# Benchtop soldering robot with wire feed

**Who and why**
- A rental firm lends soldering robots to small electronics makers for a few weeks at a time.
- Units are moved often, run two shifts and are taught by new people every time.
- Mid-priced product, 300 a year.

**What it must do**
- Bring iron and work together over 400 mm across, 400 mm fore and aft and 100 mm up and down. Turn the iron through 300°.
- Speeds: 600 mm/s level, 200 mm/s vertical, 600°/s in turn.
- Carry 5 kg of work and jig, and 2 kg at the tool.
- Return to a taught point within 0.05 mm.
- Let the user set the iron from 15° to 30° off vertical without teaching the points again.
- Heat the tip to 450 °C. Press pads with no more than 5 N on boards whose height varies by 3 mm.
- Feed 0.5 to 1.2 mm solder wire at 50 mm/s.
- Clean its own tip between joints.

**What it must fit**
- Boards of 160 by 100 mm with a free edge of 4 mm.
- Customers' jigs, with M4 screws on a 40 mm grid.
- 500 g solder reels: 48 mm across, 58.4 mm wide, 19 mm bore, changed without tools.
- 220 V mains, 280 W for the robot without its soldering heat.
- Shop air at 4.5 bar through a 6 mm hose.

**Limits**
- Bench space 900 mm wide by 850 mm deep, moving cables included.
- No more than 70 kg.
- Flux fumes and solder splashes. The customer provides guards and extraction.
- Emergency stop to ISO 13850. Nothing may sink when power fails.
- Head and work carrier survive a full-speed run into the end of their travel.

**Design reasoning**

**1. Loads worked out from the brief**

The head, with tool and 2 kg payload, is taken as 12.5 kg. The lift with its payload is taken as 9 kg, which weighs 88 N. At 600 mm/s the head holds ½ × 12.5 × 0.6² = 2.25 J, which an end stop must absorb. Soldering forces are only a few newtons, so acceleration and stiffness set the sizes.

**2. The iron crosses, the work comes and goes**

The head runs along a fixed beam (X) and the table runs fore and aft below it (Y). Two layouts lose:
- A travelling gantry over a fixed table makes the fore-and-aft drive carry the head and both columns, 12.5 + 6.7 kg. 75 N then gives at most 3.9 m/s², against about 9 m/s² for a moving table taken as 8.3 kg with its load.
- A single column with a cantilever beam bends 64 times as far as the same beam held at both ends (L³/3 against L³/192).

**3. A light frame that stays square**

Columns, beams and base are aluminium. The same base plate and columns in steel would add about 30 kg and break the 70 kg limit.

Each column is 30 × 105 mm, with I = 188,000 mm⁴ in the weak direction. Rigidly joined by the beam, the pair sways 75 × 442³ / (24 × 69,000 × 188,000) = 0.02 mm under the X drive, and springs back when the head stops.

Dowels set Y square to X. The Y beam's two dowels are 330 mm apart with 0.03 mm of play, which is 0.036 mm over 400 mm of travel. One seat in each long pair is a slot, so that spacing errors can't jam the joint.

**4. Belts for the fast axes, a screw for the lift**

X and Y use one module built twice: a hollow beam with two size 12 rails, a 15 mm belt between them and the motor inside.
- A 20-tooth, 3 mm pitch pulley moves 60 mm a turn, so 600 mm/s needs only 600 rpm. A 10 mm lead screw would need 3,600 rpm, where a stepper has little torque.
- 1.2 N m / 9.55 mm = 125 N holding, with about 75 N left at speed.
- The head's weight, about 100 mm ahead of the rails, loads each upper block with 123 × 100 / 43 / 2 = 143 N. Such blocks are rated in kilonewtons.
- Two rubber buffers at each end should take the 2.25 J in about 4 mm. The belt clamp has 5.5 mm before it meets a pulley.

The lift (Z) can't use that drive: its 0.7 N m motor on the same pulley gives 73 N at rest and about half of that at speed, too little for an 88 N weight. A 10 mm lead ball screw gives 2π × 0.7 × 0.9 / 0.010 = 396 N, about half of it at speed. It would run backwards, so its motor has a spring-applied brake.

One size 15 rail with a long block guides the lift. Stalled on the low buffer, the screw loads it with 396 N × 53 mm = 21 N m, within such a block's rating. A second rail would need aligning and more width.

**5. A tip that stays on the turning axis**

The iron turns (R) about a vertical 16 mm shaft, and its tip lies on that axis. A 4:1 belt gives 0.45 × 4 × 0.95 = 1.7 N m, about 1.1 N m at speed. A 2 kg load 100 mm out has 0.02 kg m², so it gains 55 rad/s² before the tool's own inertia is counted. Two angular contact bearings, 58 mm apart and preloaded by a pair of ground sleeves, carry the shaft.

For tilt, the iron's carrier slides in an arc slot of 141 mm radius centred on the tip. A plain pivot at that height would move the tip 37 mm between 15° and 30°, and every point would need teaching again.

**6. Gentle contact and soft wire**

The iron is a bought 200 W unit rated to 500 °C. It is gripped 70 mm and more above the tip, behind the heater. It floats 5 mm on a small ball slide under a light spring. About 0.22 kg floats, which adds 2.1 N to an estimated 2 N of spring, so roughly 4 N reaches the pad.

Solder wire buckles when pushed far. The reel sits on the head, but the feeder rides beside the iron, so the long tube carries wire in tension and only the short one is pushed through. The 20 mm toothed wheel gives 0.25 N m / 10 mm = 25 N. Nozzles guide the wire to within 6 mm of the nip.

**7. A cleaner without consumables**

A wet sponge cools the tip and dries out, and a brush wears. Air is on site, so a bent 4 mm tube blows the tip clean inside a steel box, and the dross falls into a drawer.

**8. Electrics, cables and stopping**

- Supplies, drivers and motion board stand in the base, cooled by two fans.
- The two bought control boxes are stacked in a rack on the left column. Side by side they would bring the width to about 940 mm. Behind the robot they would bring the depth to about 880 mm.
- X and head leads rise inside the left column. With the iron's and the feeder's leads from the rack, five leads run in the chain: 24 mm of cable in its 32 mm inner width.
- The stop button's first contact cuts the rail that feeds brake, relay and feed triggers. Its second shuts off the step pulses.

**9. Making 300 a year**

- *Extruded 6063*: columns, beams, covers. One column section and one beam section each serve 600 lengths a year. Solid lands lie where the screws go.
- *Milled 6061*: carriages, lift and tool pieces. Most need two set-ups, and edge holes are made in a jig.
- *Laser-cut 6061 plate*: base, side walls, fixture.
- *Laser-cut and folded DC01 or stainless 304*: panels, decks, hood, brackets. Clinch nuts give thin sheet its threads.
- *Turned*: shaft, sleeves, axle, nozzles.
- *Bought*: rails, ball screw, belts, pulleys, bearings, motors, drivers, supplies, iron, control boxes, cable chain.

Casting tools would not pay at this volume.

**10. Assembly and service**

1. Fit feet, dowels and side walls to the base plate.
2. Build each axis module on the bench, then fit Y with its end plates.
3. Fit the electrics, left column, X module and right column, then tension the X belt and add the X carriage and cover.
4. Add panels, saddle, Y cover, table, fixture, decks and cleaner.
5. Build the head. Its Z belt goes on together with both pulleys, because it can't pass their flanges.
6. Fit head, chain, hood and reel, then the tool, rack and boxes.

The reel lifts out of two slots by hand. The Y motor comes out through the base plate. The main decks lift off with the table in place, the left one once the cleaner is off.

**11. Check against the brief**

- X and Y travel: 404 mm each between buffers, met. Over the work, X is **missed**: the cleaner blocks at least the leftmost 47 mm at board height, and more when the wire needle points left. That leaves 353 mm at best. An air-driven slide must draw the cleaner out of the iron's path between cleanings; its stroke is to be worked out.
- Z 100 mm and R 300°: met, with 104 mm and 314° between stops.
- Speeds and payloads: drives are sized for them; to be tested loaded.
- 0.05 mm return: to be tested. Each 10 N of friction shifts a belt axis about 0.015 mm (10/125 × 1.2/2π). The slim shaft gives about 0.04 mm per newton at the tip: (398³ − 227³)/(3EI) = 0.025 mm from its 16 mm length below the bearings, and 398² × 58/(3EI) = 0.014 mm from the 12 mm journal between them. So 0.05/0.04 = 1.25 N of change in side pull at the tip would use up the limit. The leads pull higher up, which moves the tip less. Their effect must be worked out, and the shaft thickened if it comes near the limit.
- Tilt: the range is 12° to 35°, met. Keeping the taught points is **missed**: the carrier's two pegs, 12.3 mm apart, have 0.1 mm of play in the slot, which can shift the tip 141 × 0.1/12.3 = 1.1 mm. A spring must press both pegs against one edge of the slot; the error left is to be measured. Until then the tip must be set back on the axis after each change. Above about 21° the iron touches the cleaner's window in its set position, so steep tilts need another waiting point.
- 450 °C: met by the iron's 500 °C rating.
- 5 N contact: about 4 N, to be tested. Low boards use the lift's 3 mm of over-travel. The spring's rate must be worked out so that tilt and 3 mm more float stay within 5 N.
- Wire: 50 mm/s needs only 50 × 60/(2π × 10) = 48 rpm of the wheel, met. The fitted needle suits 0.8 mm; needles for the other sizes aren't in the model yet and must be added and tested.
- Board: the ledge is 4 mm wide, at the corners too. That fills the free edge, so the window must grow by the tolerances of board and laser cut. Radii of 8 mm in the corners of the fixture's window would reach 3.3 mm further under the board, so the laser cuts them square, with reliefs of 1 mm radius. The rear pins stand 21 mm from the fixture's rear edge. With window and pins 12 mm further back, the rear reliefs would cut into two screws' countersinks. Jig grid (M4 holes 40 mm apart), reel (58.4 mm between arms 60 mm apart, 19 mm bore on an 18.8 mm hub) and mains (250 V inlet): met. The air filter's inlet must still be specified for the 6 mm hose. 280 W: to be measured.
- Bench space: about 800 × 765 mm with cables but without mains cords, against 900 × 850 mm, met.
- Mass: 55 to 59 kg estimated, to be weighed.
- Emergency stop and holding the lift: to be tested. Whether the stop circuit reaches PL c, the least that ISO 13850 allows, is to be worked out. A yellow plate, 60 mm across, gives the red button the background that ISO 13850 asks for. The brake acts through the Z belt, so a broken belt would let the lift drop. A brake on the ball screw itself must hold it, which needs room in the head.
- End stops: X, Y and Z to be tested. R has a bare steel pin, which normal motion stays 7° short of. At 600°/s a 2 kg load brings ½ × 0.02 × 10.5² = 1.1 J, so R needs a rubber-cushioned stop. It must have more room than the pin, where 7° at 18 mm from the axis is only 18 × 7 × π/180 = 2.2 mm, and still leave 300° of turn.
- Splashes: covers and block wipers are fitted, but the R bearings and the iron's ball slide have no seals. Both need shields, to be tested with flux.
- Two shifts: life isn't shown; that of screw, belts and chain leads must be worked out.
- Tip cleaning and teaching by new people: to be tried; the pendant isn't in the model.
- Price: not costed; to be done before release.

There are no encoders, so after a collision the axes must find home again. Tilted beyond 32°, the iron's cable boot can brush the left column near the end of X. Only 30° is needed, so the arc slot must be shortened to stop the tilt before 32°. The robot has no handles and no transport locks, though it is moved often. The base needs handles for three people, about 20 kg each. Where they go is to be worked out, as rack and columns bring the weight to the left and the rear. Head and table need locking pins, whose seats are to be worked out too.

The model that follows doesn't have the cleaner's slide, the spring on the tilt pegs, the brake on the ball screw, the cushioned R stop, the handles, the locking pins, the shields, the larger fixture window, the shorter arc slot, the pendant or the needles for other wire sizes yet. All of them must be added before the robot is released.

design.py (build123d, millimetres) builds the pieces and their assembly, and ends with product, the parts list, where each made piece names the folder of its shop programs. Its other words: bodies: what moves as one, the first standing still; joins: how the copies of a body hold; joints: a tree, each at 0 in the pose drawn; stops: copies that meet at the end of a range; couples: gears, screws, belts and cables; springs: their two ends; cables: drawn only; order: each copy with the way it comes from, and how far; show: about six seconds of the product at work; slings: cloth or cord fast to two bodies; bends: pressed aside as the other moves; carries: the load of its use; yearly: how many are made in a year; spec: the ratings, loads, sizes and flows of such a product; drives: what moves each axis; tools: tool points with their payload; unit: two parts of one bought reducer or screw. Part 1 of 5:

FILE: design.py
"""Benchtop soldering robot: table Y, head X, lift Z, turn R and wire feed."""

import math
from functools import cache
from typing import NamedTuple

from build123d import *


RIGHT, LEFT, BACK, FRONT, UP, DOWN = (1, 0, 0), (-1, 0, 0), (0, 1, 0), (0, -1, 0), (0, 0, 1), (0, 0, -1)
SIDES = (-1, 1)
PRESS, SEAT = 0.02, 0.01  # how far under size a hole is that grips a dowel, or a bearing
PROUD = 0.3  # a pair of outer rings stands out of its bore, so that the plate over it clamps them

# ---- Base and gantry. Origin: on the bench, midway between the columns, under their front faces.
HALF = 262  # half the opening between the columns
COLUMN_W, COLUMN_D, COLUMN_TOP, CAP_T = 30, 105, 650, 3
COLUMN_MID = HALF + COLUMN_W / 2
FOOT_H, PLATE_T = 20, 10
PLATE_TOP = FOOT_H + PLATE_T
BASE_FRONT = -520
WALL_T, DECK_Z, SHEET = 15, 123, 1.5
WALL_STOCK = 1  # milled off the edge that a side wall stands on
WALL_MID = HALF - WALL_T / 2
DECK_X, DECK_FRONT = (46.5, HALF - WALL_T - 0.5), -436
DECK_SEAM, DECK_FLANGE = 72, 18  # the decks end beside the saddle, so that they lift off with the table in place
DECK_ENDS = (DECK_FRONT + 8, COLUMN_D - 8)  # their screws
SLOPE = ((BASE_FRONT + 1.75, 73), (-450, DECK_Z - 1.5 * SHEET))  # middle of the front panel's sloping face
FEET = [(s * 225, y, FOOT_H) for s in SIDES for y in (-470, 60)]
DOWELS = [(33, 78), (97.5, 78)]  # y and z of the columns' dowels
WALL_DOWELS = [(s * WALL_MID, y, FOOT_H) for s in SIDES for y in (-425, 10)]
DOWEL_FIT, DOWEL_DEPTH, DOWEL_LEAD, DOWEL_SLOT = 6.03, 12, 0.5, 8  # seats of the base plate's dowels; the front one of each pair is a slot of this length
WALL_SEATS = [(x, y, PLATE_TOP) for x, y, _ in WALL_DOWELS[:2]]  # in the left wall: slot, hole
RISER_Y, RISER_Z = 62, 75  # the cable way up the left column
BEAM_Z = 607

# ---- Axis module, built twice. x along the travel, z from the beam's back towards the rails
BEAM_HALF, BEAM_D, BEAM_WALL = 42, 93, 3
LOW_LIP = 89  # one lip is level with the rails, so that a key reaches the belt jaw's screws
RUNNERS, RUNNER_H = ((23, 33), (53, 63)), 4.5  # they carry the cable chain just above the columns' caps
WEB, CHANNEL_HALF, RAIL_SEAT = (60, 64), 14.5, 81
PORT_Y, PORT_Z, BOSS_Y = 35.7, (7.5, 72), 29.5
RAIL_Y, RAIL_L, RAIL_PITCH, BLOCK_X = 21.5, 520, 25, 32
CARRIAGE_Z, CARRIAGE_HALF = (94, 102), 50
BUFFER_D, BUFFER_L = 12, 10
STROKE = HALF - BUFFER_L - CARRIAGE_HALF  # to each side; the program uses 200
outside = lambda teeth, pitch: round(pitch * (teeth / math.pi - 0.254), 2)  # of a 3M or 2GT pulley
BELT_BACK = {3: 1.26, 2: 0.63}  # by pitch: the belt's thickness behind its teeth
PULLEY_X, IDLER_X, PULLEY_TEETH, BELT_PITCH, PULLEY_HUB = 229, 244, 20, 3, 7.5
PULLEY_D, BELT_T = outside(PULLEY_TEETH, BELT_PITCH), BELT_BACK[BELT_PITCH]
TAKE_UP, JACK_Z = 3, 50  # the idler's travel to each side, and the screw that draws it
TURN = PULLEY_TEETH * BELT_PITCH  # mm a turn of the motor
MOTOR_FACE, MOTOR_FLANGE, BELT_Z, BELT_W, CLAMP_HALF = 55, 5, 66, 15, 12
GRIP, CLAMP_INNER = (-4, 8), -5.5  # the clamp's grooves, counted from the carriage's middle, and the back of their wall
CLAMP_STEP, CLAMP_TOP = BELT_Z + BELT_W + 2, CARRIAGE_Z[0] + 3
HOME_SWITCH = Pos(-194, 1, WEB[1])  # 1.5 from the tips of the belt's teeth, which stand 1.2 in from PULLEY_D, and 1 from the clamp
BEAM_DOWELS = {s: [(s * (HALF - 8), j * 23, PORT_Z[1]) for j in SIDES] for s in SIDES}
BED_DOWELS = [(x, PORT_Y, -PLATE_T) for x in (-100, 230)]
BED_SEATS = [(x, y, 0) for x, y, _ in BED_DOWELS]  # in the beam: slot, hole
NOTCH_X, LEAD_X, LEAD_Z = -162, -150, 38  # the motor's way in, and its lead's way out
END_T, Y_COVER_HALF, Y_COVER_TOP, X_COVER_HALF = 8, 57, 123, 37
RIB_Y, RIB_TOP, LEG_Y, LEG_TOP = (38.5, 48.5), 111, (60, 70), 127
X_NOW, Y_MID, Y_NOW = -71, -165, 65
X_MODULE = Location(Plane((0, COLUMN_D, BEAM_Z), RIGHT, FRONT))
Y_MODULE = Location(Plane((0, Y_MID, PLATE_TOP), BACK, UP))
MODULES = (X_MODULE, Y_MODULE)
X_CARRIAGE, Y_CARRIAGE = CARRIAGES = (X_MODULE * Pos(X_NOW, 0, 0), Y_MODULE * Pos(Y_NOW, 0, 0))

# ---- Table
TABLE_W, TABLE_D, TABLE_T, FIXTURE_T, GRID = 186, 150, 8, 4, 40
TABLE = Pos(0, Y_MID + Y_NOW, PLATE_TOP + LEG_TOP)
WORK_W, WORK_D, PIN_Y, LEDGE = 160, 100, 54, 4  # this fixture's board, which lies on a ledge round a window
WORK_Y = PIN_Y - 2 - WORK_D / 2
PINS = [(37 * k, PIN_Y, TABLE_T) for k in range(-2, 3)] + [(-WORK_W / 2 - 2, 40, TABLE_T)]  # the last is the side stop
THRUST_PINS = [(x, y, TABLE_T + FIXTURE_T) for x, y in (*((s * 50, WORK_Y - WORK_D / 2 - 1.2) for s in SIDES), (WORK_W / 2 + 1.2, 0))]  # the board springs them 0.3 aside
TALL_PIN = 3

# ---- Head. x from the head's middle, y and z as in the base
HEAD = Pos(X_NOW, 0, 0)
HEAD_HALF, HEAD_FRONT, HEAD_Z, COVER_T = 57.5, -150, (546, 838), 1.2
INNER = HEAD_HALF - COVER_T
COVER_SEAM = -52  # the hood ends here, as deep as a brake folds a channel of its width
BACK_Y, FLOOR_Z, TOP_Z = (-16, COLUMN_D - RIB_TOP), (HEAD_Z[0], 556), (793, 803)
Z_STROKE, Z_LEAD = 100, 10
Z_OVER = (3, 1)  # on to the buffers, below and above; at the lowest the iron is 3.6 into its float on a 1.6 board
Z_RAIL_X, Z_RAIL_Z, Z_BLOCK_Z, SHOULDER = -15, 695, 745, 1  # rail and block each lie against a shoulder
SHELF_Z = (FLOOR_Z[1] + BUFFER_L + Z_STROKE, 696)  # at either buffer the lift has 7 of room; the drive's 390 N squeezes one by 2.7
R_BEARING_Z, R_BEARING_W, PRELOAD = (SHELF_Z[0] + 2, 726), 8, 0.01
SPINDLE_TOP = R_BEARING_Z[1] + R_BEARING_W
SLIDER_X, SLIDER_Y = (-42, 12), (-42, -30)
SHAFT_X, SHAFT_Y, SHAFT_D = -23, -110, 16
SCREW_X, SCREW_Y, Z_CENTRES, Z_TEETH = 30, -66, 52.5, 30
Z_MOTOR_Y, Z_MOTOR_FACE, Z_BOSS_TOP, Z_BELT_Z, HEAD_BELT_W = SCREW_Y - Z_CENTRES, 806, 810, 812.5, 9  # the belt's middle is 11 from the motor's face
R_TEETH, R_PITCH, R_CENTRES = (80, 20), 2, 42.7  # 4 to 1, on a belt of 194
R_MOTOR_Y, STAND_Z, LEG_X = SHAFT_Y + R_CENTRES, (745, 749), (0, 12)
VANE_Z, VANE_T, VANE_FLAT, VANE_ANGLE = 741.5, 2.5, 5, 125  # the blade's bearing at R = 0; it is in the switch at R = 145
VANE_W = 10  # the blade stays in the switch right up to the stop pin
R_BELT_Z = VANE_Z + VANE_T + PULLEY_HUB + 0.5
STOP_PIN = (Rot(0, 0, VANE_ANGLE) * Pos(-18, 0, -10)).position  # from the keeper's middle
LOW_BUFFER, TOP_BUFFER = (SHAFT_X, -60, FLOOR_Z[1] - Z_OVER[0]), (Z_RAIL_X, sum(SLIDER_Y) / 2, TOP_Z[0] + Z_OVER[1])
DECK_DOWELS = [(s * 20, BACK_Y[1], sum(z) / 2) for z in (FLOOR_Z, TOP_Z) for s in SIDES]
SHELF_DOWELS = [(Z_RAIL_X + s * 22.5, SLIDER_Y[1] - 2, sum(SHELF_Z) / 2) for s in SIDES]
KEEPER, KEEPER_T = Pos(SHAFT_X, SHAFT_Y, SPINDLE_TOP), 2
Z_SWITCH = Location(Plane((SLIDER_X[0] - SHEET / 2, BACK_Y[0], 776), UP, FRONT))
R_SWITCH = Location(Plane((SHAFT_X, SHAFT_Y - 26, VANE_Z + VANE_T / 2), LEFT, BACK))
LIFT_CLIP = Location(Plane((SHAFT_X - 24, -90, SHELF_Z[1] - 6), FRONT, LEFT))
HEAD_ENTRY, HEAD_DROP = (-25, BACK_Y[1], 820), (-40, -133, TOP_Z[1])  # where the cables come in, and where the head's own leads go down
SPOOL_HALF, SPOOL_T, SPOOL_Y, SPOOL_Z, GUIDE_Y = 33, 3, -178, 646, -162
GUIDE_Z = sum(FLOOR_Z) / 2
GUIDE = Location(Plane((0, HEAD_FRONT - SPOOL_T, GUIDE_Z), RIGHT, FRONT))
GUIDE_SEAT = (0, -4, HEAD_FRONT - SPOOL_T - GUIDE_Y)  # of its tube fitting
CLIP_TOP, CLIP_LOW = (-60, sum(TOP_Z) / 2), (-105, GUIDE_Z)

# ---- Cable chain
CHAIN_H, CHAIN_W, CHAIN_R, CHAIN_PITCH = 18, 40, 38, 20
CHAIN_X = (-214, 121, X_NOW + 33)  # fixed end, middle of the bend, moving end; 22 of the upper run are left at the right end of X
CHAIN_LOW = BEAM_Z + BEAM_HALF + RUNNER_H
CHAIN_HIGH = CHAIN_LOW + 2 * CHAIN_R

# ---- Tool. Origin: the iron's tip, which lies on the R axis
TIP_Z = 270
TOOL = Pos(X_NOW + SHAFT_X, SHAFT_Y, TIP_Z)
BRACKET_HALF, BRACKET_Z, SLIT = 16, (125, 201, 227), 1.5
SPIGOT_D, SPIGOT_FLAT = 14, 6  # the R shaft's foot
KEY_PIN = (-15, SPIGOT_FLAT + 2, sum(BRACKET_Z[1:]) / 2)  # lies across its flat
ARC_R, ARC_W, ARC_SLOT, ARC_Y = 141, 26, 9, (33, 39)
TILT, TILT_RANGE, PEG_ANGLE = 16, (12, 35), 2.5
BAR_X, BAR_Y, BAR_Z = (-25, -14), (16, ARC_Y[0]), (88, 161)
IRON = TOOL * Rot(0, TILT, 0)  # z along the iron
NECK_D, FLOAT = 16, 5
SLIDE_X, SLIDE_Y, SLIDE_Z, CLAMP_Z, ARM_Z = (-11, 20), (12.5, 27), (76, 86, 148, 153), (86, 99), (70, 78)
FLOAT_RAIL = Location(Plane((0, SLIDE_Y[1], 115), UP, FRONT))
FLOAT_BLOCK = FLOAT_RAIL * Pos(-1, 0, 0)
IRON_SPRING, IRON_SPRING_L = (15, 19, 119), 31  # its lower seat
ROD_X, ROD_Z, NEEDLE_ANGLE, NEEDLE_HELD = -27, (32, 107), 66, 44
NEEDLE = Pos(-1.5, 0, 0) * Rot(0, -NEEDLE_ANGLE, 0)  # z along the needle
SWIVELS = (Pos(ROD_X, 0, 38), NEEDLE * Pos(0, 0, NEEDLE_HELD))
NEEDLE_L, NOZZLE_OUT, FITTING_L = 58, 13, 13

# ---- Wire feeder. Origin: on the motor's axis, behind the lid
FEEDER_AT = Pos(-54, 0, 151)
FEEDER = TOOL * FEEDER_AT
FEEDER_X, FEEDER_D, FEEDER_HALF, FEEDER_ROOM = (-23, 29), 28, 33, 27
WHEEL_MODULE, WHEEL_TEETH, WIRE_D, WIRE_Y = 0.5, 38, 0.8, 8
WHEEL_R = WHEEL_MODULE * (WHEEL_TEETH + 2) / 2
WIRE_X = -WHEEL_R - WIRE_D / 2
LEVER_X = -WHEEL_R - WIRE_D - 3.5
PIVOT_Z, SPRING_Y, SPRING_Z, SPRING_END = 10, 16.5, 23, 18
PINCH_SPRING_L = SPRING_END - LEVER_X - 3.5
RELEASE, RELEASE_HOLE = (LEVER_X - 3.5, SPRING_Y, 21.5), (FEEDER_X[0], SPRING_Y, 22)  # a thumb on this stud opens the pinch with about 15 N
NOZZLE_IN, FEELER_Z = 6, 13  # from the nip: the nozzles' tips, and the slots for the feelers
WIRE_SWITCHES = [Pos(2.3, 11, -15.5), Pos(0.4, 11, 15.5)]  # wire that buckles reaches the lower feeler; the upper one rides on the wire
PLUG_AT, MOTOR_LEAD_AT = (10, 5.5, FEEDER_HALF), (15, FEEDER_D, -24)

# ---- Rack, with its origin under the middle of its front edge
RACK_W, RACK_D, RACK_H, FASCIA_H = 164, 210, 236, 27
RACK = Pos(-HALF - COLUMN_W - RACK_W / 2, -10, 415)
SHELVES = (SHEET, 107)  # their top faces
BOX_W, BOX_D, BOX_H, BOX_FOOT, BOX_Y = 138, 185, 87, 6, 2
BOXES = [RACK * Pos(0, BOX_Y, z + BOX_FOOT) for z in SHELVES]  # the feed controller, then the heat station
STATION_KEYS = [(-21 + 15 * k, 0, 48) for k in range(4)]

# ---- Tip cleaner, with its origin on the deck under the box's middle
CLEANER = Pos(-201, SHAFT_Y, DECK_Z)
CLEANER_W, CLEANER_D, CLEANER_WALL, CLEANER_R, CLEANER_Z = 50, 80, 4, 6, (3, 8, 91)
DRAWER_HALF, DRAWER_H, DRAWER_T = 20, 20, 1
CLEAN_AT = (11, 0, 79)  # where the tip waits in the air jet
THUMB_Z, THROTTLE_AT, NOZZLE_AT = 67, (-10, -CLEANER_D / 2, 22), (-3, -CLEANER_D / 2 - 6, 62)
NOZZLE_LEAN, NOZZLE_FOOT = 25, 14  # the tube leans to the right, and its foot takes the hose
NOZZLE_UP = (Rot(0, NOZZLE_LEAN, 0) * Pos(UP)).position
NOZZLE_NORMAL = (Vector(CLEAN_AT) - NOZZLE_AT).cross(NOZZLE_UP)
NOZZLE_PLANE = Plane(NOZZLE_AT, NOZZLE_UP.cross(NOZZLE_NORMAL), NOZZLE_NORMAL)  # it holds the tube and the tip
NOZZLE_BEND = (34, 10, 125, 24)  # rise, radius, angle, and the mouth, which points at the tip
HOSE_AT = (THROTTLE_AT[0], THROTTLE_AT[1] - 7, 0)

# ---- Electrics in the base
BOARD_W, BOARD_D, BOARD_T, SPACER_H = 110, 170, 1.6, 10
BOARD = Pos(-180, -65, PLATE_TOP + SPACER_H)
BOARD_HOLES = [(s * (BOARD_W / 2 - 5), y, 0) for s in SIDES for y in (-BOARD_D / 2 + 5, 0, BOARD_D / 2 - 5)]
HEADERS = {  # middles of the board's plugs, one for each lead
    "J1": (-32, -76), "J2": (-2, 76), "J3": (-44, -40), "J4": (44, -27), "J5": (44, -45), "J6": (28, -76), "J7": (44, 66),
    "J8": (44, 51), "J9": (44, 19), "J10": (44, -11), "J11": (44, -62), "J12": (12, -76), "J13": (44, 34),
}
HEAD_BOARD, HEAD_BOARD_W, HEAD_BOARD_D = Pos(-23, -74, TOP_Z[1] + SPACER_H), 60, 56  # on the head's top plate
HEAD_BOARD_HOLES = [(i * 25, j * 9, 0) for i in SIDES for j in SIDES]
HEAD_PLUGS_IN, HEAD_PLUGS_OUT = {"J1": -14, "J2": 0, "J3": 16.5}, {"J4": -22.5, "J5": -8.5, "J6": 2.8, "J7": 12.7, "J8": 23.9}  # x of its rear and front plugs
DRIVERS = [Pos(172, 30 - 42 * k, PLATE_TOP) for k in range(4)]  # X, Y, Z, R
DUCTS = [Pos(s * 80, -185, PLATE_TOP) * Rot(0, 0, 90) for s in SIDES]
MOTOR_SUPPLY, LOGIC_SUPPLY = Pos(172, -290, PLATE_TOP) * Rot(0, 0, 90), Pos(-185, -240, PLATE_TOP) * Rot(0, 0, 90)
RELAY, VALVE = Pos(172, -142, PLATE_TOP), Pos(-185, -340, PLATE_TOP)
EARTH_AT = (225, 82, PLATE_TOP)
REAR_Y = COLUMN_D + SHEET
on_rear = lambda x, z: Location(Plane((x, REAR_Y, z), LEFT, BACK))
FANS, INLET, SEPARATOR = [on_rear(-95, 72), on_rear(130, 72)], on_rear(212, 72), on_rear(-165, 72)
EARTH_STUD = on_rear(180, 42)
EARTHS = [Pos(EARTH_AT), EARTH_STUD * Pos(0, 0, -SHEET) * Rot(180, 0, 0)]  # bare spots on the base plate and the rear panel
TOOTHED_T, LUG_T = 0.5, 1
SOCKETS = [on_rear(-222, 52), on_rear(-222, 92), on_rear(72, 72)]  # control boxes, start and stop, spare signals
SLOPE_ANGLE = math.degrees(math.atan2(SLOPE[1][1] - SLOPE[0][1], SLOPE[1][0] - SLOPE[0][0]))
on_slope = lambda x: Pos(x, (SLOPE[0][0] + SLOPE[1][0]) / 2, (SLOPE[0][1] + SLOPE[1][1]) / 2) * Rot(SLOPE_ANGLE, 0, 0) * Pos(0, 0, SHEET / 2)
BUTTONS, STOP_BUTTON = [on_slope(x) for x in (-200, -160, -120, 85, 125)], on_slope(195)
STOP_PLATE_T = 1  # the yellow plate between the stop button and the panel
PENDANT_SOCKET = Location(Plane((-200, SLOPE[0][0] - SHEET / 2, 52), RIGHT, FRONT))

# ---- Grommets: name: (hole, length)
GROMMETS = {"Riser grommet": (25, WALL_T + 4), "Harness grommet": (20, 10), "Lead grommet": (16, 4), "Hose grommet": (9, 4.5)}

# ---- Screws
PITCH = {2: 0.4, 3: 0.5, 4: 0.7, 5: 0.8, 6: 1.0}
CLEAR = {2: 2.4, 3: 3.4, 4: 4.5, 5: 5.5, 6: 6.6}
WASHER_T = 0.8
CAP_HEAD = {2: 3.8, 3: 5.5, 4: 7, 5: 8.5, 6: 10}
COUNTERBORE = {3: 6.2, 4: 7.5, 5: 9.5, 6: 11}
KEY = {2: 1.5, 3: 2.5, 4: 3, 5: 4, 6: 5}
CLINCH = {3: (4.2, 6.3, 1.5), 4: (5.4, 7.9, 2)}  # shank, body, height
STANDARD = {"Cap": "ISO4762", "Button": "ISO7380", "Countersunk": "ISO10642", "Set": "ISO4026"}


def moved(place, point):
    return (place * Pos(point)).position


def turned(place, way):
    return moved(place, way) - place.position


def pointing(at, way):
    """The place whose z axis points along way."""
    return Location(Plane(at, z_dir=way))


class Row(NamedTuple):
    """Screws of one size: where their heads bear, and the way their shanks point."""

    screw: str
    seats: list
    way: tuple

    @property
    def d(self):
        return int(self.screw.split(" M")[1].split("x")[0])

    @property
    def length(self):
        return int(self.screw.split("x")[-1])

    def at(self, place):
        return Row(self.screw, [moved(place, p) for p in self.seats], turned(place, self.way))

    def along(self, distance):
        return [Vector(p) + Vector(self.way) * distance for p in self.seats]


def square(pitch, x=0, y=0):
    return [(x + i * pitch / 2, y + j * pitch / 2) for i in SIDES for j in SIDES]


def ears(length, thick=2):
    """The two screws of a unit that stands on the base plate."""
    return Row("Cap screw M4x10", [(s * (length / 2 + 5), 0, thick) for s in SIDES], DOWN)


# Standard faces: NEMA 23 has a 47.14 bolt square and a 38.1 pilot, NEMA 17 has 31 and 22
NEMA_23, NEMA_17 = (57, 47.14, 38.1), (42, 31, 22)

WALL_SCREWS = Row("Cap screw M5x20", [(s * WALL_MID, y, FOOT_H) for s in SIDES for y in (-495, -350, -200, -20, 65)], UP)
COLUMN_SCREWS = {s: Row("Cap screw M6x35", [(s * (HALF + 23), y, z) for y, _ in DOWELS for z in (50, 105)], (-s, 0, 0)) for s in SIDES}
CAP_SCREWS = Row("Button screw M3x8", [(0, y, CAP_T) for y in (6, 86.5)], DOWN)
CAPS = {s: Pos(s * COLUMN_MID, 0, COLUMN_TOP) for s in SIDES}
FRONT_SCREWS = Row("Cap screw M4x16", [(x, BASE_FRONT + 14, FOOT_H) for x in (-170, -60, 60, 170)], UP)
REAR_SCREWS = Row("Button screw M4x8", [(x, REAR_Y, FOOT_H + PLATE_T / 2) for x in (-190, -65, 65, 190)], FRONT)
REAR_WALL_SCREWS = Row("Button screw M4x8", [(s * WALL_MID, REAR_Y, 92) for s in SIDES], FRONT)
DECK_SCREWS, STRIP_SCREWS = ([Row("Button screw M4x8", [(s * x, y, DECK_Z) for s in SIDES for x in places], DOWN) for y in DECK_ENDS] for places in ((100, 232), (63,)))

RAIL_SCREWS = Row("Cap screw M3x10", [(2 * RAIL_PITCH * k, s * RAIL_Y, RAIL_SEAT + 3.5) for s in SIDES for k in range(-5, 6)], DOWN)
MOTOR_SCREWS = Row("Cap screw M4x10", [(x, y, MOTOR_FACE - MOTOR_FLANGE - WASHER_T) for x, y in square(NEMA_23[1], -PULLEY_X)], UP)
MOUNT_SCREWS = Row("Cap screw M4x12", [(x, s * RAIL_Y, MOTOR_FACE - WASHER_T) for x in (-190, -173) for s in SIDES], UP)
PULLEY_Z = BELT_Z - PULLEY_HUB - 1.5  # the hub's end
PULLEY_SET = Row("Set screw M4x4", [(7.5, 0, 3.8)], LEFT)
IDLER_SCREWS = Row("Button screw M5x12", [(IDLER_X - x, 0, WEB[1]) for x in (19, 32)], DOWN)
JACK_SCREWS = {"X": Row("Cap screw M4x16", [(HALF + 4, 0, JACK_Z)], LEFT), "Y": Row("Cap screw M4x20", [(HALF + END_T, 0, JACK_Z)], LEFT)}
IDLER_Z = (BELT_Z - 0.5, BELT_Z + 10.5)  # its bearings
IDLER_AXLE = Row("Cap screw M5x30", [(IDLER_X, 0, IDLER_Z[1] + 11)], DOWN)
SWITCH_SCREWS = Row("Button screw M3x6", [(s * 12.5, 0, 2.5) for s in SIDES], DOWN)
BLOCKS = [(i * BLOCK_X, j * RAIL_Y) for j in SIDES for i in SIDES]
BLOCK_HOLES = Row("Cap screw M3x8", [(i * 7.5, j * 10, CARRIAGE_Z[1] - 3.3 - RAIL_SEAT) for i in SIDES for j in SIDES], DOWN)  # MGN12C: 15 x 20
BLOCK_SCREWS = Row(BLOCK_HOLES.screw, [p for x, y in BLOCKS for p in BLOCK_HOLES.at(Pos(x, y, RAIL_SEAT)).seats], DOWN)
JAW_Y = -PULLEY_D / 2 - BELT_T
JAW_SCREWS = Row("Countersunk screw M3x10", [(s * 7, JAW_Y - 3, LOW_LIP + 3.5) for s in SIDES], BACK)
CLAMP_SCREWS = Row("Countersunk screw M3x10", [(0, y, CARRIAGE_Z[1]) for y in (-5, 3)], DOWN)
BEAM_SCREWS = {s: Row("Cap screw M6x35", [(s * (HALF + 23), j * PORT_Y, z) for j in SIDES for z in PORT_Z], (-s, 0, 0)) for s in SIDES}
END_SCREWS = {s: Row("Countersunk screw M6x20", [(s * (HALF + END_T), j * PORT_Y, z) for j in SIDES for z in PORT_Z], (-s, 0, 0)) for s in SIDES}
BED_SCREWS = Row("Cap screw M5x20", [(x, s * PORT_Y, -PLATE_T) for x in (-130, 35, 200) for s in SIDES], UP)
FRAME_DOWELS = WALL_DOWELS + [moved(Y_MODULE, p) for p in BED_DOWELS]  # they set Y square to X
LID_SCREWS = Row("Button screw M3x8", [(x, s * PORT_Y, -SHEET) for x in (-236, NOTCH_X - 6) for s in SIDES], UP)
X_COVER_SCREWS = Row("Button screw M3x10", [(i * (HALF + COLUMN_W - 6), j * 15, COLUMN_D + 4) for i in SIDES for j in SIDES], DOWN)
Y_COVER_SCREWS = Row("Button screw M4x10", [(i * (HALF + END_T / 2), j * 30, Y_COVER_TOP) for i in SIDES for j in SIDES], DOWN)
BUFFERS = {s: [pointing((s * HALF, j * RAIL_Y, sum(CARRIAGE_Z) / 2 + 0.5), (-s, 0, 0)) for j in SIDES] for s in SIDES}
TABLE_SCREWS = Row("Cap screw M5x12", [(i * sum(LEG_Y) / 2, j * 38, TABLE_T - 5.3) for i in SIDES for j in SIDES], DOWN)
FIXTURE_SCREWS = Row("Countersunk screw M4x10", [(s * 2 * GRID, y * GRID, TABLE_T + FIXTURE_T) for s in SIDES for y in (-1.5, 1.5)], DOWN)

HEAD_SCREWS = Row("Cap screw M5x16", [(i * 42, BACK_Y[0] + 5.3, BEAM_Z + j * sum(RIB_Y) / 2) for i in SIDES for j in SIDES], BACK)
FLOOR_SCREWS, TOP_SCREWS = (Row("Cap screw M4x16", [(x, BACK_Y[1] - 4.3, sum(z) / 2) for x in (-40, 0, 40)], FRONT) for z in (FLOOR_Z, TOP_Z))
Z_RAIL = Location(Plane((Z_RAIL_X, BACK_Y[0] + SHOULDER, Z_RAIL_Z), UP, FRONT))
Z_BLOCK = Z_RAIL * Pos(Z_BLOCK_Z - Z_RAIL_Z, 0, 0)
Z_RAIL_SCREWS = Row("Cap screw M3x12", [(40 * k, 0, 5.5) for k in range(-2, 3)], DOWN)  # MGN15: 40 pitch
Z_BLOCK_SCREWS = Row("Cap screw M3x10", [(x, y, 22.5) for x, y in square(25)], DOWN)  # MGN15H: 25 x 25
SHELF_SCREWS = Row("Cap screw M5x20", [(Z_RAIL_X + 13 * k, SLIDER_Y[1] - 5.3, sum(SHELF_Z) / 2) for k in (-1, 0, 1)], FRONT)
NUT_SCREWS = Row("Cap screw M4x20", [(x, y, 10) for x, y in square(32 / math.sqrt(2))], DOWN)  # on the ball nut's 32 circle
BALL_NUT = Pos(SCREW_X, SCREW_Y, SHELF_Z[1])
KEEPER_SCREWS = Row("Button screw M3x8", [(s * 19, 0, KEEPER_T) for s in SIDES], DOWN)
STAND_SCREWS = Row("Cap screw M4x12", [(sum(LEG_X) / 2, R_MOTOR_Y + s * 13, STAND_Z[1]) for s in SIDES], DOWN)
R_MOTOR_SCREWS = Row("Button screw M3x8", [(x, y, STAND_Z[1]) for x, y in square(NEMA_17[1], SHAFT_X, R_MOTOR_Y)], DOWN)
Z_MOTOR_SCREWS = Row("Button screw M3x8", [(x, y, Z_BOSS_TOP) for x, y in square(NEMA_17[1], SCREW_X, Z_MOTOR_Y)], DOWN)
RETAINER_SCREWS = Row("Button screw M3x8", [(16 * math.sin(k * math.tau / 3), 16 * math.cos(k * math.tau / 3), 2) for k in range(3)], DOWN)
RETAINER = Pos(SCREW_X, SCREW_Y, TOP_Z[1] + PROUD)
MOTOR_SET, Z_SCREW_SET = (Row("Set screw M3x5", [(flat + 5, 0, 3.8)], LEFT) for flat in (2, 2.5))
R_SHAFT_SET = Row("Set screw M4x4", [(VANE_FLAT + 4, 0, 3.8)], LEFT)
LIFT_CLIP_SCREW = Row("Button screw M3x8", [(0, 0, 1)], DOWN)
FLAG_SCREWS = Row("Button screw M3x6", [(SLIDER_X[0] - SHEET, sum(SLIDER_Y) / 2, z) for z in (764, 775)], RIGHT)
COVER_SCREWS = {s: Row("Button screw M3x6", [(s * HEAD_HALF, sum(BACK_Y) / 2, z) for z in (578, 680, 820)], (-s, 0, 0)) for s in SIDES}
CLIP_SCREWS = {s: Row("Button screw M3x8", [(s * (HEAD_HALF + 1), y, z) for y, z in (CLIP_TOP, CLIP_LOW)], (-s, 0, 0)) for s in SIDES}
CLIPS = [Location(Plane((s * HEAD_HALF, y, z), way, (s, 0, 0))) for s in SIDES for (y, z), way in ((CLIP_TOP, DOWN), (CLIP_LOW, BACK))]
SPOOL_SCREWS = Row("Button screw M3x6", [(s * 18, HEAD_FRONT - SPOOL_T, 600) for s in SIDES], BACK)
GUIDE_SCREW = Row("Countersunk screw M3x6", [(0, 0, -SPOOL_T)], UP)
CHAIN_BRACKET_SCREWS = Row("Button screw M4x10", [(x, BACK_Y[1] + 2, 703) for x in (20, 42)], FRONT)
CHAIN_LOW_SCREWS = Row("Button screw M3x6", [(CHAIN_X[0] - 9, RISER_Y + s * 13, CHAIN_LOW + 2) for s in SIDES], DOWN)
CHAIN_HIGH_SCREWS = Row("Button screw M3x6", [(CHAIN_X[2] - 9, RISER_Y + s * 8, CHAIN_HIGH + 2) for s in SIDES], DOWN)

SHAFT_SCREWS = Row("Cap screw M4x25", [(-11, -14, BRACKET_Z[1] + z) for z in (7, 19)], RIGHT)
TOOL_SCREW = Row("Button screw M6x12", [(0, 0, BRACKET_Z[1] - 1.6)], UP)  # draws the bracket up to the shaft's shoulder
ARC_SCREWS = Row("Cap screw M4x16", [(x, ARC_Y[1] + 10, ARC_R) for x in (-8, 8)], FRONT)
BAR_SCREWS = Row("Cap screw M3x16", [(sum(BAR_X) / 2, BAR_Y[0] + 6.5, z) for z in (134, 146)], BACK)
FEEDER_SCREWS = Row("Cap screw M3x16", [(BAR_X[1], 22, z) for z in (125, 156)], LEFT)
FEED_MOTOR_SCREWS = Row("Cap screw M3x6", [(x, FEEDER_D - 3, z) for x, z in square(NEMA_17[1])], BACK)
FEEDER_LID_SCREWS = Row("Button screw M3x6", [(x, -SHEET, s * (FEEDER_HALF - 3)) for x in (FEEDER_X[0] + 4, FEEDER_X[1] - 4) for s in SIDES], BACK)
WIRE_SWITCH_SCREWS = Row("Cap screw M2x10", [(s * 3.25, -5.8, 0) for s in SIDES], BACK)
WHEEL_SET = Row("Set screw M3x4", [(6, 0, 4)], LEFT)
WHEEL = Location(Plane((0, 20, 0), RIGHT, FRONT))
PRESSURE_SCREW = Row("Set screw M6x10", [(SPRING_END + 10, SPRING_Y, SPRING_Z)], LEFT)
TILT_SCREWS = Row("Cap screw M4x12", [(s * ARC_R * math.sin(math.radians(PEG_ANGLE)), ARC_Y[1] + 3, ARC_R * math.cos(math.radians(PEG_ANGLE))) for s in SIDES], FRONT)
IRON_SCREW = Row("Cap screw M3x16", [(-7.5, -12.5, sum(CLAMP_Z[:2]) / 2)], RIGHT)
FLOAT_RAIL_SCREWS = Row("Cap screw M3x8", [(20 * k, 0, 3) for k in (-1, 0, 1)], DOWN)  # MGN9: 20 pitch
FLOAT_BLOCK_SCREWS = Row("Countersunk screw M3x8", [(i * 8, j * 7.5, 15) for i in SIDES for j in SIDES], DOWN)  # MGN9H: 16 x 15
FLOAT_STOP_SCREWS = Row("Button screw M3x10", [(x, (SLIDE_Y[1] + ARC_Y[0]) / 2, SLIDE_Z[3]) for x in (0, IRON_SPRING[0])], DOWN)
ARM_SCREW = Row("Cap screw M3x12", [(13, -6, sum(ARM_Z) / 2)], BACK)
ROD_SET = Row("Set screw M3x4", [(ROD_X - 6, 0, sum(ARM_Z) / 2)], RIGHT)
SWIVEL_SET, LINK_SCREW = Row("Set screw M3x5", [(0, 7, 0)], FRONT), Row("Cap screw M3x8", [(0, -11, 0)], BACK)

RACK_SCREWS = Row("Button screw M5x12", [(RACK_W / 2 - SHEET, y, z) for y in (43, 96.5) for z in (55, 195)], RIGHT)
BOX_SCREWS = Row("Button screw M4x8", [(0, y, -BOX_FOOT - SHEET) for y in (40, 160)], UP)
FOOT_SCREWS = Row("Button screw M4x10", [(-WALL_MID - CLEANER.position.X, s * 35, CLEANER_Z[0]) for s in SIDES], DOWN)
TOE_SCREW = Row("Button screw M4x10", [(8, -CLEANER_D / 2 - 8, CLEANER_Z[0])], DOWN)
CLEANER_SCREWS = Row("Countersunk screw M4x8", [(0, s * 22, 0) for s in SIDES], UP)
NOZZLE_SCREW = Row("Cap screw M3x12", [(NOZZLE_AT[0] + 17, NOZZLE_AT[1] - 2, NOZZLE_AT[2])], BACK)

BOARD_SCREWS, HEAD_BOARD_SCREWS = (Row("Button screw M3x6", [(x, y, BOARD_T) for x, y, _ in places], DOWN) for places in (BOARD_HOLES, HEAD_BOARD_HOLES))
DRIVER_L, MOTOR_SUPPLY_L, LOGIC_SUPPLY_L, RELAY_L, VALVE_L, DUCT_L = 102, 215, 99, 62, 60, 420
UNIT_SCREWS = [ears(DRIVER_L).at(p) for p in DRIVERS] + [ears(size).at(p) for size, p in ((MOTOR_SUPPLY_L, MOTOR_SUPPLY), (LOGIC_SUPPLY_L, LOGIC_SUPPLY), (RELAY_L, RELAY), (VALVE_L, VALVE))]
DUCT_SCREWS = ears(DUCT_L - 90)
EARTH_SCREW, STUD_SCREW = Row("Cap screw M4x10", [(0, 0, TOOTHED_T + LUG_T)], DOWN), Row("Button screw M4x8", [(0, 0, 0)], DOWN)
FAN_T = 15
FAN_SCREWS = Row("Button screw M4x20", [(x, y, 0) for x, y in square(50)], DOWN)
INLET_SCREWS = Row("Button screw M3x8", [(s * 20, 0, 5) for s in SIDES], DOWN)
SEPARATOR_SCREWS = Row("Button screw M4x8", [(s * 13, 24, -SHEET) for s in SIDES], UP)
PENDANT_SCREWS = Row("Button screw M3x6", [(s * 12.5, 0, 0) for s in SIDES], DOWN)


# ---- Features, used inside BuildPart

CUT = Mode.SUBTRACT
PLANES = {"X": Plane.YZ, "Y": Plane.ZX, "Z": Plane.XY}


def block(x, y, z, r=0, along="Z", mode=Mode.ADD):
    """A rectangle with corners of radius r, extruded along an axis; x, y and z are (from, to)."""
    u, v, w = (sorted(span) for span in {"X": (y, z, x), "Y": (z, x, y), "Z": (x, y, z)}[along])
    with BuildSketch(PLANES[along].offset(w[0])) as sketch:
        with Locations((sum(u) / 2, sum(v) / 2)):
            RectangleRounded(u[1] - u[0], v[1] - v[0], r) if r else Rectangle(u[1] - u[0], v[1] - v[0])
    extrude(sketch.sketch, w[1] - w[0], mode=mode)


def about(half, middle=0):
    return middle - half, middle + half


def rounds(points, way, d, length, mode=Mode.ADD):
    with Locations(*[pointing(p, way) for p in points]):
        Cylinder(d / 2, length, align=(Align.CENTER, Align.CENTER, Align.MIN), mode=mode)


def holes(points, way, d, depth, lead_in=0.0):
    rounds(points, way, d, depth, CUT)
    if lead_in:
        cones(points, way, d + 2 * lead_in, d)


def cones(points, way, wide, narrow):
    with Locations(*[pointing(p, way) for p in points]):
        Cone(wide / 2, narrow / 2, (wide - narrow) / 2, align=(Align.CENTER, Align.CENTER, Align.MIN), mode=CUT)


def slots(points, way, along, length, width, depth):
    with BuildSketch(*[Plane(p, along, way) for p in points]) as sketch:
        SlotOverall(length, width)
    extrude(sketch.sketch, depth, dir=way, mode=CUT)


def dowel_seats(slot, hole):
    """For two dowels far apart: the hole places the piece, and the slot, which points at it, only sets its direction."""
    along = Vector(hole) - slot
    holes([hole], UP, DOWEL_FIT, DOWEL_DEPTH, DOWEL_LEAD)
    slots([slot], UP, along, DOWEL_SLOT, DOWEL_FIT, DOWEL_DEPTH)
    with BuildSketch(Plane(slot, along, UP)) as mouth:
        SlotOverall(DOWEL_SLOT + 2 * DOWEL_LEAD, DOWEL_FIT + 2 * DOWEL_LEAD)
    extrude(mouth.sketch, DOWEL_LEAD, taper=45, mode=CUT)


def passes(row, sunk=0.0, grip=None):
    """Clearance holes for a row, with their countersinks, or counterbores that reach back by sunk."""
    holes(row.seats, row.way, CLEAR[row.d], grip or row.length)
    if row.screw.startswith("Countersunk"):
        cones(row.seats, row.way, 2.24 * row.d + 0.1, CLEAR[row.d])
    if sunk:
        holes(row.seats, -Vector(row.way), COUNTERBORE[row.d], sunk)


def takes(row, beyond=None):
    """Tapped holes for a row, three pitches deeper than the screws reach unless they run on by beyond."""
    holes(row.seats, row.way, row.d, row.length + (beyond or 3 * PITCH[row.d]))


def clinches(row):
    holes(row.seats, row.way, CLINCH[row.d][0], row.length)


def lathe(*profile, mode=Mode.ADD):
    """Revolves (diameter, z) points about the z axis."""
    with BuildSketch(Plane.XZ) as sketch:
        Polygon(*[(d / 2, z) for d, z in profile], align=None)
    revolve(sketch.sketch, Axis.Z, mode=mode)


def corner(sketch, point):
    return sketch.vertices().sort_by_distance((*point, 0))[0]


def outline(plane, points, amount, mode=Mode.ADD):
    """Extrudes a polygon of (u, v) or (u, v, corner radius) points."""
    with BuildSketch(plane) as sketch:
        Polygon(*[p[:2] for p in points], align=None)
        for p in points:
            if len(p) > 2:
                fillet(corner(sketch, p[:2]), p[2])
    extrude(sketch.sketch, amount, dir=plane.z_dir, mode=mode)


def folded(plane, middle, t, width):
    """Sheet of thickness t along the points of its middle line, bent at an inside radius of t."""
    points = [Vector(*p) for p in middle]
    normals = [(b - a).normalized().rotate(Axis.Z, 90) for a, b in zip(points, points[1:])]
    faces = {1: [], -1: []}
    for p, before, after in zip(points, [normals[0], *normals], [*normals, normals[-1]]):
        turn = before.cross(after).Z
        for side, face in faces.items():
            q = p + (before + after) * (side * t / 2 / (1 + before.dot(after)))
            face.append((q.X, q.Y, t if turn * side > 0 else 2 * t) if abs(turn) > 1e-6 else (q.X, q.Y))
    outline(plane, faces[-1] + faces[1][::-1], width)


def hexagon(across_flats, z, height, mode=Mode.ADD):
    with BuildSketch(Plane.XY.offset(z)) as sketch:
        RegularPolygon(across_flats / 2, 6, major_radius=False)
    extrude(sketch.sketch, height, mode=mode)


# ---- Base and gantry


def make_base_plate():
    with BuildPart() as plate:
        block(about(HALF), (BASE_FRONT, COLUMN_D), (FOOT_H, PLATE_TOP), 2)
        slots([(s * (70 + 20 * k), -462, FOOT_H) for s in SIDES for k in range(7)], UP, BACK, 50, 10, PLATE_T)  # the fans' air leaves here
        block(about(BEAM_HALF + 0.5), (Y_MID - HALF - 0.5, Y_MID + NOTCH_X + 3.5), (FOOT_H, PLATE_TOP), 2, mode=CUT)  # the way to the Y motor
        holes(FEET, UP, 8, PLATE_T)
        holes(FRAME_DOWELS, UP, 6 - PRESS, PLATE_T)
        for row in (WALL_SCREWS, FRONT_SCREWS, BED_SCREWS.at(Y_MODULE)):
            passes(row)
        for row in (*UNIT_SCREWS, *(DUCT_SCREWS.at(p) for p in DUCTS), EARTH_SCREW.at(Pos(EARTH_AT))):
            takes(row, 4)
        holes([moved(BOARD, p) for p in BOARD_HOLES], DOWN, 3, SPACER_H + PLATE_T)
        takes(REAR_SCREWS)
    return plate.part


def make_side_wall(stock=0):
    """Drawn as the left one; the right one is the same piece. Its blank has stock on the lower edge."""
    with BuildPart() as wall:
        outline(Plane.YZ.offset(-HALF), [(BASE_FRONT, PLATE_TOP - stock), (COLUMN_D, PLATE_TOP - stock), (COLUMN_D, DECK_Z), (SLOPE[1][0] - 2, DECK_Z, 12), (BASE_FRONT, SLOPE[0][1] + 2, 8)], WALL_T)
        holes([(-HALF, RISER_Y, RISER_Z)], RIGHT, GROMMETS["Riser grommet"][0], WALL_T)
        holes([(-HALF, y, z) for y, z in DOWELS], RIGHT, 6 - PRESS, WALL_T)
        dowel_seats(*WALL_SEATS)
        takes(COLUMN_SCREWS[-1], 5)
        for row in (WALL_SCREWS, REAR_WALL_SCREWS, FOOT_SCREWS.at(CLEANER)):
            takes(row)
    return wall.part


def column_section(side):
    """The extrusion, with solid lands for the screws and a cell for the cables."""
    with BuildSketch(Plane.XY.offset(FOOT_H)) as section:
        with Locations((side * COLUMN_MID, COLUMN_D / 2)):
            RectangleRounded(COLUMN_W, COLUMN_D, 1.5)
        for y0, y1 in ((12, 25), (41, 82)):
            with Locations((side * COLUMN_MID, (y0 + y1) / 2)):
                RectangleRounded(COLUMN_W - 8, y1 - y0, 3, mode=CUT)
    return section.sketch


def make_column(side):
    with BuildPart() as column:
        extrude(column_section(side), COLUMN_TOP - FOOT_H)
        for row in (COLUMN_SCREWS[side], BEAM_SCREWS[side].at(X_MODULE)):
            passes(row, 8)
        holes([(side * HALF, y, z) for y, z in DOWELS], (side, 0, 0), 6.03, 12, 0.5)
        holes([moved(X_MODULE, (side * HALF, y, z)) for _, y, z in BEAM_DOWELS[side]], (side, 0, 0), 6.03, 14, 0.5)
        holes([(X_MODULE * p).position for p in BUFFERS[side]], (side, 0, 0), 4, 9)
        takes(X_COVER_SCREWS.at(X_MODULE))
        takes(CAP_SCREWS.at(CAPS[side]))
        if side < 0:
            takes(RACK_SCREWS.at(RACK))
            holes([(-HALF, RISER_Y, RISER_Z)], LEFT, GROMMETS["Riser grommet"][0] + 1, 6)
            holes([(-HALF, RISER_Y, BEAM_Z + s * 34) for s in SIDES], LEFT, 10, 6, 1)
        else:
            passes(JACK_SCREWS["X"].at(X_MODULE), COLUMN_W)
    return column.part


def make_left_column():
    return make_column(-1)


def make_right_column():
    return make_column(1)


def make_cap(cable_hole):
    with BuildPart() as cap:
        block(about(COLUMN_W / 2), (0, COLUMN_D), (0, CAP_T), 1.5)
        passes(CAP_SCREWS)
        if cable_hole:
            holes([(0, RISER_Y, 0)], UP, GROMMETS["Harness grommet"][0], CAP_T)
    return cap.part


def make_left_cap():
    return make_cap(True)


def make_right_cap():
    return make_cap(False)


def deck_sheet(middle, *flanges):
    """A folded length of the deck, whose flanges stop short of the panels."""
    folded(Plane.XZ.offset(-COLUMN_D), middle, SHEET, COLUMN_D - DECK_FRONT)
    for ends in ((DECK_FRONT, DECK_FRONT + 20), (COLUMN_D - 20, COLUMN_D)):
        for x in flanges:
            block(about(2 * SHEET + 0.5, x), ends, (DECK_Z - DECK_FLANGE, DECK_Z), mode=CUT)
    for row in DECK_SCREWS + STRIP_SCREWS:
        passes(row)


def make_deck_strip():
    """Stays under the saddle; drawn as the right one."""
    x, z = DECK_X[0] + SHEET / 2, DECK_Z - SHEET / 2
    with BuildPart() as strip:
        deck_sheet([(x, DECK_Z - DECK_FLANGE), (x, z), (DECK_SEAM - 0.6, z)], DECK_X[0])
    return strip.part


def make_deck(side):
    x0, x1 = sorted(side * x for x in (DECK_SEAM, DECK_X[1]))
    z, low = DECK_Z - SHEET / 2, DECK_Z - DECK_FLANGE
    with BuildPart() as deck:
        deck_sheet([(x0 + SHEET / 2, low), (x0 + SHEET / 2, z), (x1 - SHEET / 2, z), (x1 - SHEET / 2, low)], x0, x1)
        if side < 0:
            holes([moved(CLEANER, HOSE_AT)], DOWN, GROMMETS["Hose grommet"][0] + 2, SHEET)
            clinches(TOE_SCREW.at(CLEANER))
    return deck.part


def make_left_deck():
    return make_deck(-1)


def make_right_deck():
    return make_deck(1)


def make_front_panel():
    foot = PLATE_TOP + SHEET / 2
    with BuildPart() as panel:
        folded(Plane.YZ.offset(-DECK_X[1]), [(BASE_FRONT + 22, foot), (SLOPE[0][0], foot), *SLOPE, (DECK_FRONT + 16, SLOPE[1][1])], SHEET, 2 * DECK_X[1])
        block(about(DECK_X[0] + 3), (DECK_FRONT, DECK_FRONT + 30), (DECK_Z - 5, DECK_Z), 2, mode=CUT)  # clears the Y unit
        for place, d in (*((p, 16.2) for p in BUTTONS), (STOP_BUTTON, 22.3)):
            holes([place.position], turned(place, DOWN), d, SHEET)
        block(about(9.8, PENDANT_SOCKET.position.X), (BASE_FRONT, BASE_FRONT + 4), about(5.5, PENDANT_SOCKET.position.Z), 3, "Y", CUT)
        passes(PENDANT_SCREWS.at(PENDANT_SOCKET))
        clinches(FRONT_SCREWS)
        clinches(DECK_SCREWS[0])
        clinches(STRIP_SCREWS[0])
    return panel.part

def make_rear_panel():
    y, z = COLUMN_D + SHEET / 2, DECK_Z - 1.5 * SHEET
    with BuildPart() as panel:
        block(about(HALF), (COLUMN_D, REAR_Y), (FOOT_H, DECK_Z - 6), 2, "Y")
        folded(Plane.YZ.offset(-DECK_X[1] + 4), [(y, DECK_Z - 10), (y, z), (COLUMN_D - 18, z)], SHEET, 2 * DECK_X[1] - 8)
        block(about(DECK_X[0] + 3), (COLUMN_D - 20, REAR_Y), (DECK_Z - 6, DECK_Z), mode=CUT)  # clears the Y unit
        for fan in FANS:
            for k in range(-3, 4):
                slots([moved(fan, (0, 7 * k, 0))], FRONT, RIGHT, 2 * math.sqrt(28**2 - (7 * k) ** 2), 4.5, SHEET)
            passes(FAN_SCREWS.at(fan))
        block(about(13.8, INLET.position.X), (COLUMN_D, REAR_Y), about(23.8, INLET.position.Z), 1, "Y", CUT)  # IEC C14 module
        holes([p.position for p in SOCKETS], FRONT, 16.2, SHEET)
        holes([moved(SEPARATOR, (0, 12, 0))], FRONT, 12, SHEET)
        holes(JACK_SCREWS["Y"].at(Y_MODULE).seats, BACK, 10, SHEET)
        for row in (REAR_SCREWS, REAR_WALL_SCREWS, SEPARATOR_SCREWS.at(SEPARATOR), STUD_SCREW.at(EARTH_STUD)):
            passes(row)
        for row in (DECK_SCREWS[1], STRIP_SCREWS[1], INLET_SCREWS.at(INLET)):
            clinches(row)
    return panel.part


# ---- Axis module


def beam_section():
    """The extrusion: a closed cell for the motor, two rail lands with the belt's channel between them, two lips, two runners"""
    lip, land = BEAM_HALF - BEAM_WALL, RAIL_SEAT + 1.5
    face = lambda top: [(BEAM_HALF, top), (lip, top), (lip, land), (CHANNEL_HALF, land), (CHANNEL_HALF, WEB[1])]
    runners = [p for z0, z1 in RUNNERS for p in ((BEAM_HALF, z0), (BEAM_HALF + RUNNER_H, z0), (BEAM_HALF + RUNNER_H, z1), (BEAM_HALF, z1))]
    cell = [(BOSS_Y, 4), (BOSS_Y, 14.5), (lip, 14.5), (lip, WEB[0])]
    with BuildSketch(Plane.YZ.offset(-HALF)) as section:
        Polygon((BEAM_HALF, 0), *runners, *face(BEAM_D), *[(-y, z) for y, z in face(LOW_LIP)[::-1]], (-BEAM_HALF, 0), align=None)
        Polygon(*cell, *[(-y, z) for y, z in cell[::-1]], align=None, mode=CUT)
        fillet(section.vertices(), 0.8)
    return section.sketch


def make_axis_beam():
    with BuildPart() as beam:
        extrude(beam_section(), 2 * HALF, dir=RIGHT)
        block(about(HALF), (-RAIL_Y - 6.5, RAIL_Y + 6), (RAIL_SEAT, BEAM_D), mode=CUT)  # rail seats; the master rail lies against the shoulder
        block((-HALF - 10, NOTCH_X), about(BOSS_Y - 0.3), (0, 6), 6, mode=CUT)
        holes([(-PULLEY_X, 0, WEB[1])], DOWN, 24, 5)
        slots([(IDLER_X, 0, WEB[1])], DOWN, RIGHT, 14 + 2 * TAKE_UP, 14, 5)
        near, far = map(Vector, IDLER_SCREWS.seats)
        slots([(near + far) / 2], DOWN, RIGHT, (near - far).length + 6.2 + 2 * TAKE_UP, 6.2, 5)
        holes([(LEAD_X, HOME_SWITCH.position.Y, WEB[1])], DOWN, 7, 5)
        holes([(LEAD_X, -BEAM_HALF, LEAD_Z)], BACK, GROMMETS["Lead grommet"][0], 5)
        dowel_seats(*BED_SEATS)
        for s in SIDES:
            holes(BEAM_DOWELS[s], (s, 0, 0), 6 - PRESS, 8)
        for row in (RAIL_SCREWS, MOUNT_SCREWS, LID_SCREWS, SWITCH_SCREWS.at(HOME_SWITCH), CHAIN_LOW_SCREWS.at(X_MODULE.inverse()), *BEAM_SCREWS.values()):
            takes(row)
        takes(BED_SCREWS, 6)
    return beam.part


def make_motor_mount():
    with BuildPart() as mount:
        block((-PULLEY_X - 30.5, NOTCH_X - 2), about(NEMA_23[0] / 2), (MOTOR_FACE, WEB[0]), 6)  # comes out with the motor, through the lid's opening
        holes([(-PULLEY_X, 0, MOTOR_FACE)], UP, NEMA_23[2] + 0.05, 5, 0.4)
        takes(MOTOR_SCREWS)
        passes(MOUNT_SCREWS)
    return mount.part


def make_idler_mount():
    """Slides under the web: the jack screw draws the belt tight, and two screws then lock it"""
    with BuildPart() as mount:
        block((IDLER_X - 38, HALF - TAKE_UP - 1), about(13), (JACK_Z - 4, WEB[0]), 3)
        rounds([(IDLER_X, 0, WEB[0])], UP, 13.9, WEB[1] - WEB[0])
        rounds([(IDLER_X, 0, WEB[1])], UP, 6.8, IDLER_Z[0] - WEB[1])
        takes(IDLER_SCREWS, 6)
        takes(IDLER_AXLE)
        takes(JACK_SCREWS["X"], TAKE_UP + 2)
    return mount.part


def make_spacer(bore, outside, length):
    with BuildPart() as spacer:
        lathe((bore, 0), (outside, 0), (outside, length), (bore, length))
    return spacer.part


def make_idler_spacer():
    return make_spacer(5.1, 6.8, IDLER_Z[1] - IDLER_Z[0] - 5)


def make_belt_clamp():
    """Its grooves take six teeth of each belt end, its top sits in the carriage's pocket, and its fin is the home flag"""
    with BuildPart() as clamp:
        block(about(CLAMP_HALF), (JAW_Y, 7), (CLAMP_STEP, CLAMP_TOP))
        block([BELT_PITCH * k for k in GRIP], (-PULLEY_D / 2, CLAMP_INNER), (BELT_Z - 1, CLAMP_STEP))
        block((2, CLAMP_HALF), about(0.75, HOME_SWITCH.position.Y), (WEB[1] + 7, CLAMP_STEP))
        slots([(BELT_PITCH * (k + 0.5), -PULLEY_D / 2, BELT_Z + BELT_W / 2 - 2) for k in range(*GRIP)], BACK, UP, BELT_W + 6, 1.9, 1.2)
        takes(JAW_SCREWS)
        takes(CLAMP_SCREWS)
    return clamp.part


def make_belt_jaw():
    end, low, top = BELT_PITCH * GRIP[1], BELT_Z - 1, CLAMP_TOP - 0.3
    with BuildPart() as jaw:
        outline(Plane.XZ.offset(-JAW_Y), [(-CLAMP_HALF, low, 1.5), (end, low, 1.5), (end, CLAMP_STEP, 1.5), (CLAMP_HALF, CLAMP_STEP, 1.5), (CLAMP_HALF, top, 1.5), (-CLAMP_HALF, top, 1.5)], 3)
        passes(JAW_SCREWS)
    return jaw.part


def carriage(ribs, top):
    """A plate on the four blocks, with two ribs that reach round the cover."""
    block(about(CARRIAGE_HALF), about(ribs[1]), CARRIAGE_Z)
    for s in SIDES:
        block(about(CARRIAGE_HALF), (s * ribs[0], s * ribs[1]), (CARRIAGE_Z[1], top))
    passes(BLOCK_SCREWS, 4)
    block(about(CLAMP_HALF + 0.05), (JAW_Y - 6, 10), (CARRIAGE_Z[0], CLAMP_TOP), 2.5, mode=CUT)  # takes the belt's pull
    passes(CLAMP_SCREWS)


def make_x_carriage():
    with BuildPart() as plate:
        carriage(RIB_Y, RIB_TOP)
        takes(HEAD_SCREWS.at(X_CARRIAGE.inverse() * HEAD))
    return plate.part


def make_y_saddle():
    with BuildPart() as saddle:
        carriage(LEG_Y, LEG_TOP)
        for s in SIDES:
            block(about(CARRIAGE_HALF), (s * (BEAM_HALF + 2), s * LEG_Y[1]), about(2, CARRIAGE_Z[0]), mode=CUT)  # 3 clear of the deck
        takes(TABLE_SCREWS.at(Y_CARRIAGE.inverse() * TABLE))
    return saddle.part


def make_end_plate():
    with BuildPart() as plate:
        block((HALF, HALF + END_T), about(DECK_X[0] - 0.5), (0, Y_COVER_TOP - 3), 2, "X")
        passes(END_SCREWS[1])
        takes(Y_COVER_SCREWS)
        holes([p.position for p in BUFFERS[1]], RIGHT, 4, END_T)
        passes(JACK_SCREWS["Y"])
    return plate.part


def make_motor_lid():
    with BuildPart() as lid:
        block((-HALF + 0.5, NOTCH_X + 2), about(BEAM_HALF - 1), (-SHEET, 0), 2)
        slots([(-PULLEY_X + 8 * k, 0, 0) for k in range(-2, 6)], DOWN, BACK, 44, 3, SHEET)
        passes(LID_SCREWS)
    return lid.part


def x_cover_section():
    with BuildSketch(Plane.YZ.offset(-HALF - COLUMN_W)) as section:
        with Locations((0, COLUMN_D + 2)):
            Rectangle(2 * X_COVER_HALF, 4)
        fillet(section.vertices().group_by(Axis.Y)[-1], 2.5)
        with Locations(*[(s * (X_COVER_HALF - 7), COLUMN_D + 4) for s in SIDES]):
            Circle(0.7, mode=CUT)
    return section.sketch


def make_x_cover():
    with BuildPart() as cover:
        extrude(x_cover_section(), 2 * (HALF + COLUMN_W), dir=RIGHT)
        passes(X_COVER_SCREWS)
    return cover.part


def y_cover_section():
    skirt = CARRIAGE_Z[1] + 2
    with BuildSketch(Plane.YZ.offset(-HALF - END_T)) as section:
        with Locations((0, skirt)):
            Rectangle(2 * Y_COVER_HALF, Y_COVER_TOP - skirt, align=(Align.CENTER, Align.MIN))
            Rectangle(2 * Y_COVER_HALF - 6, Y_COVER_TOP - skirt - 3, align=(Align.CENTER, Align.MIN), mode=CUT)
        fillet(section.vertices().group_by(Axis.Y)[-1], 4)
        fillet(section.vertices().group_by(Axis.Y)[2], 1)
    return section.sketch


def make_y_cover():
    with BuildPart() as cover:
        extrude(y_cover_section(), 2 * (HALF + END_T), dir=RIGHT)
        passes(Y_COVER_SCREWS)
    return cover.part


def make_table():
    with BuildPart() as table:
        block(about(TABLE_W / 2), about(TABLE_D / 2), (0, TABLE_T), 3)
        holes([(GRID * i, GRID * (j - 1.5), 0) for i in range(-2, 3) for j in range(4)], UP, 4, TABLE_T)  # M4 on a 40 grid
        holes(THRUST_PINS, DOWN, 6.5, FIXTURE_T + TABLE_T)
        passes(TABLE_SCREWS, 6)
    return table.part
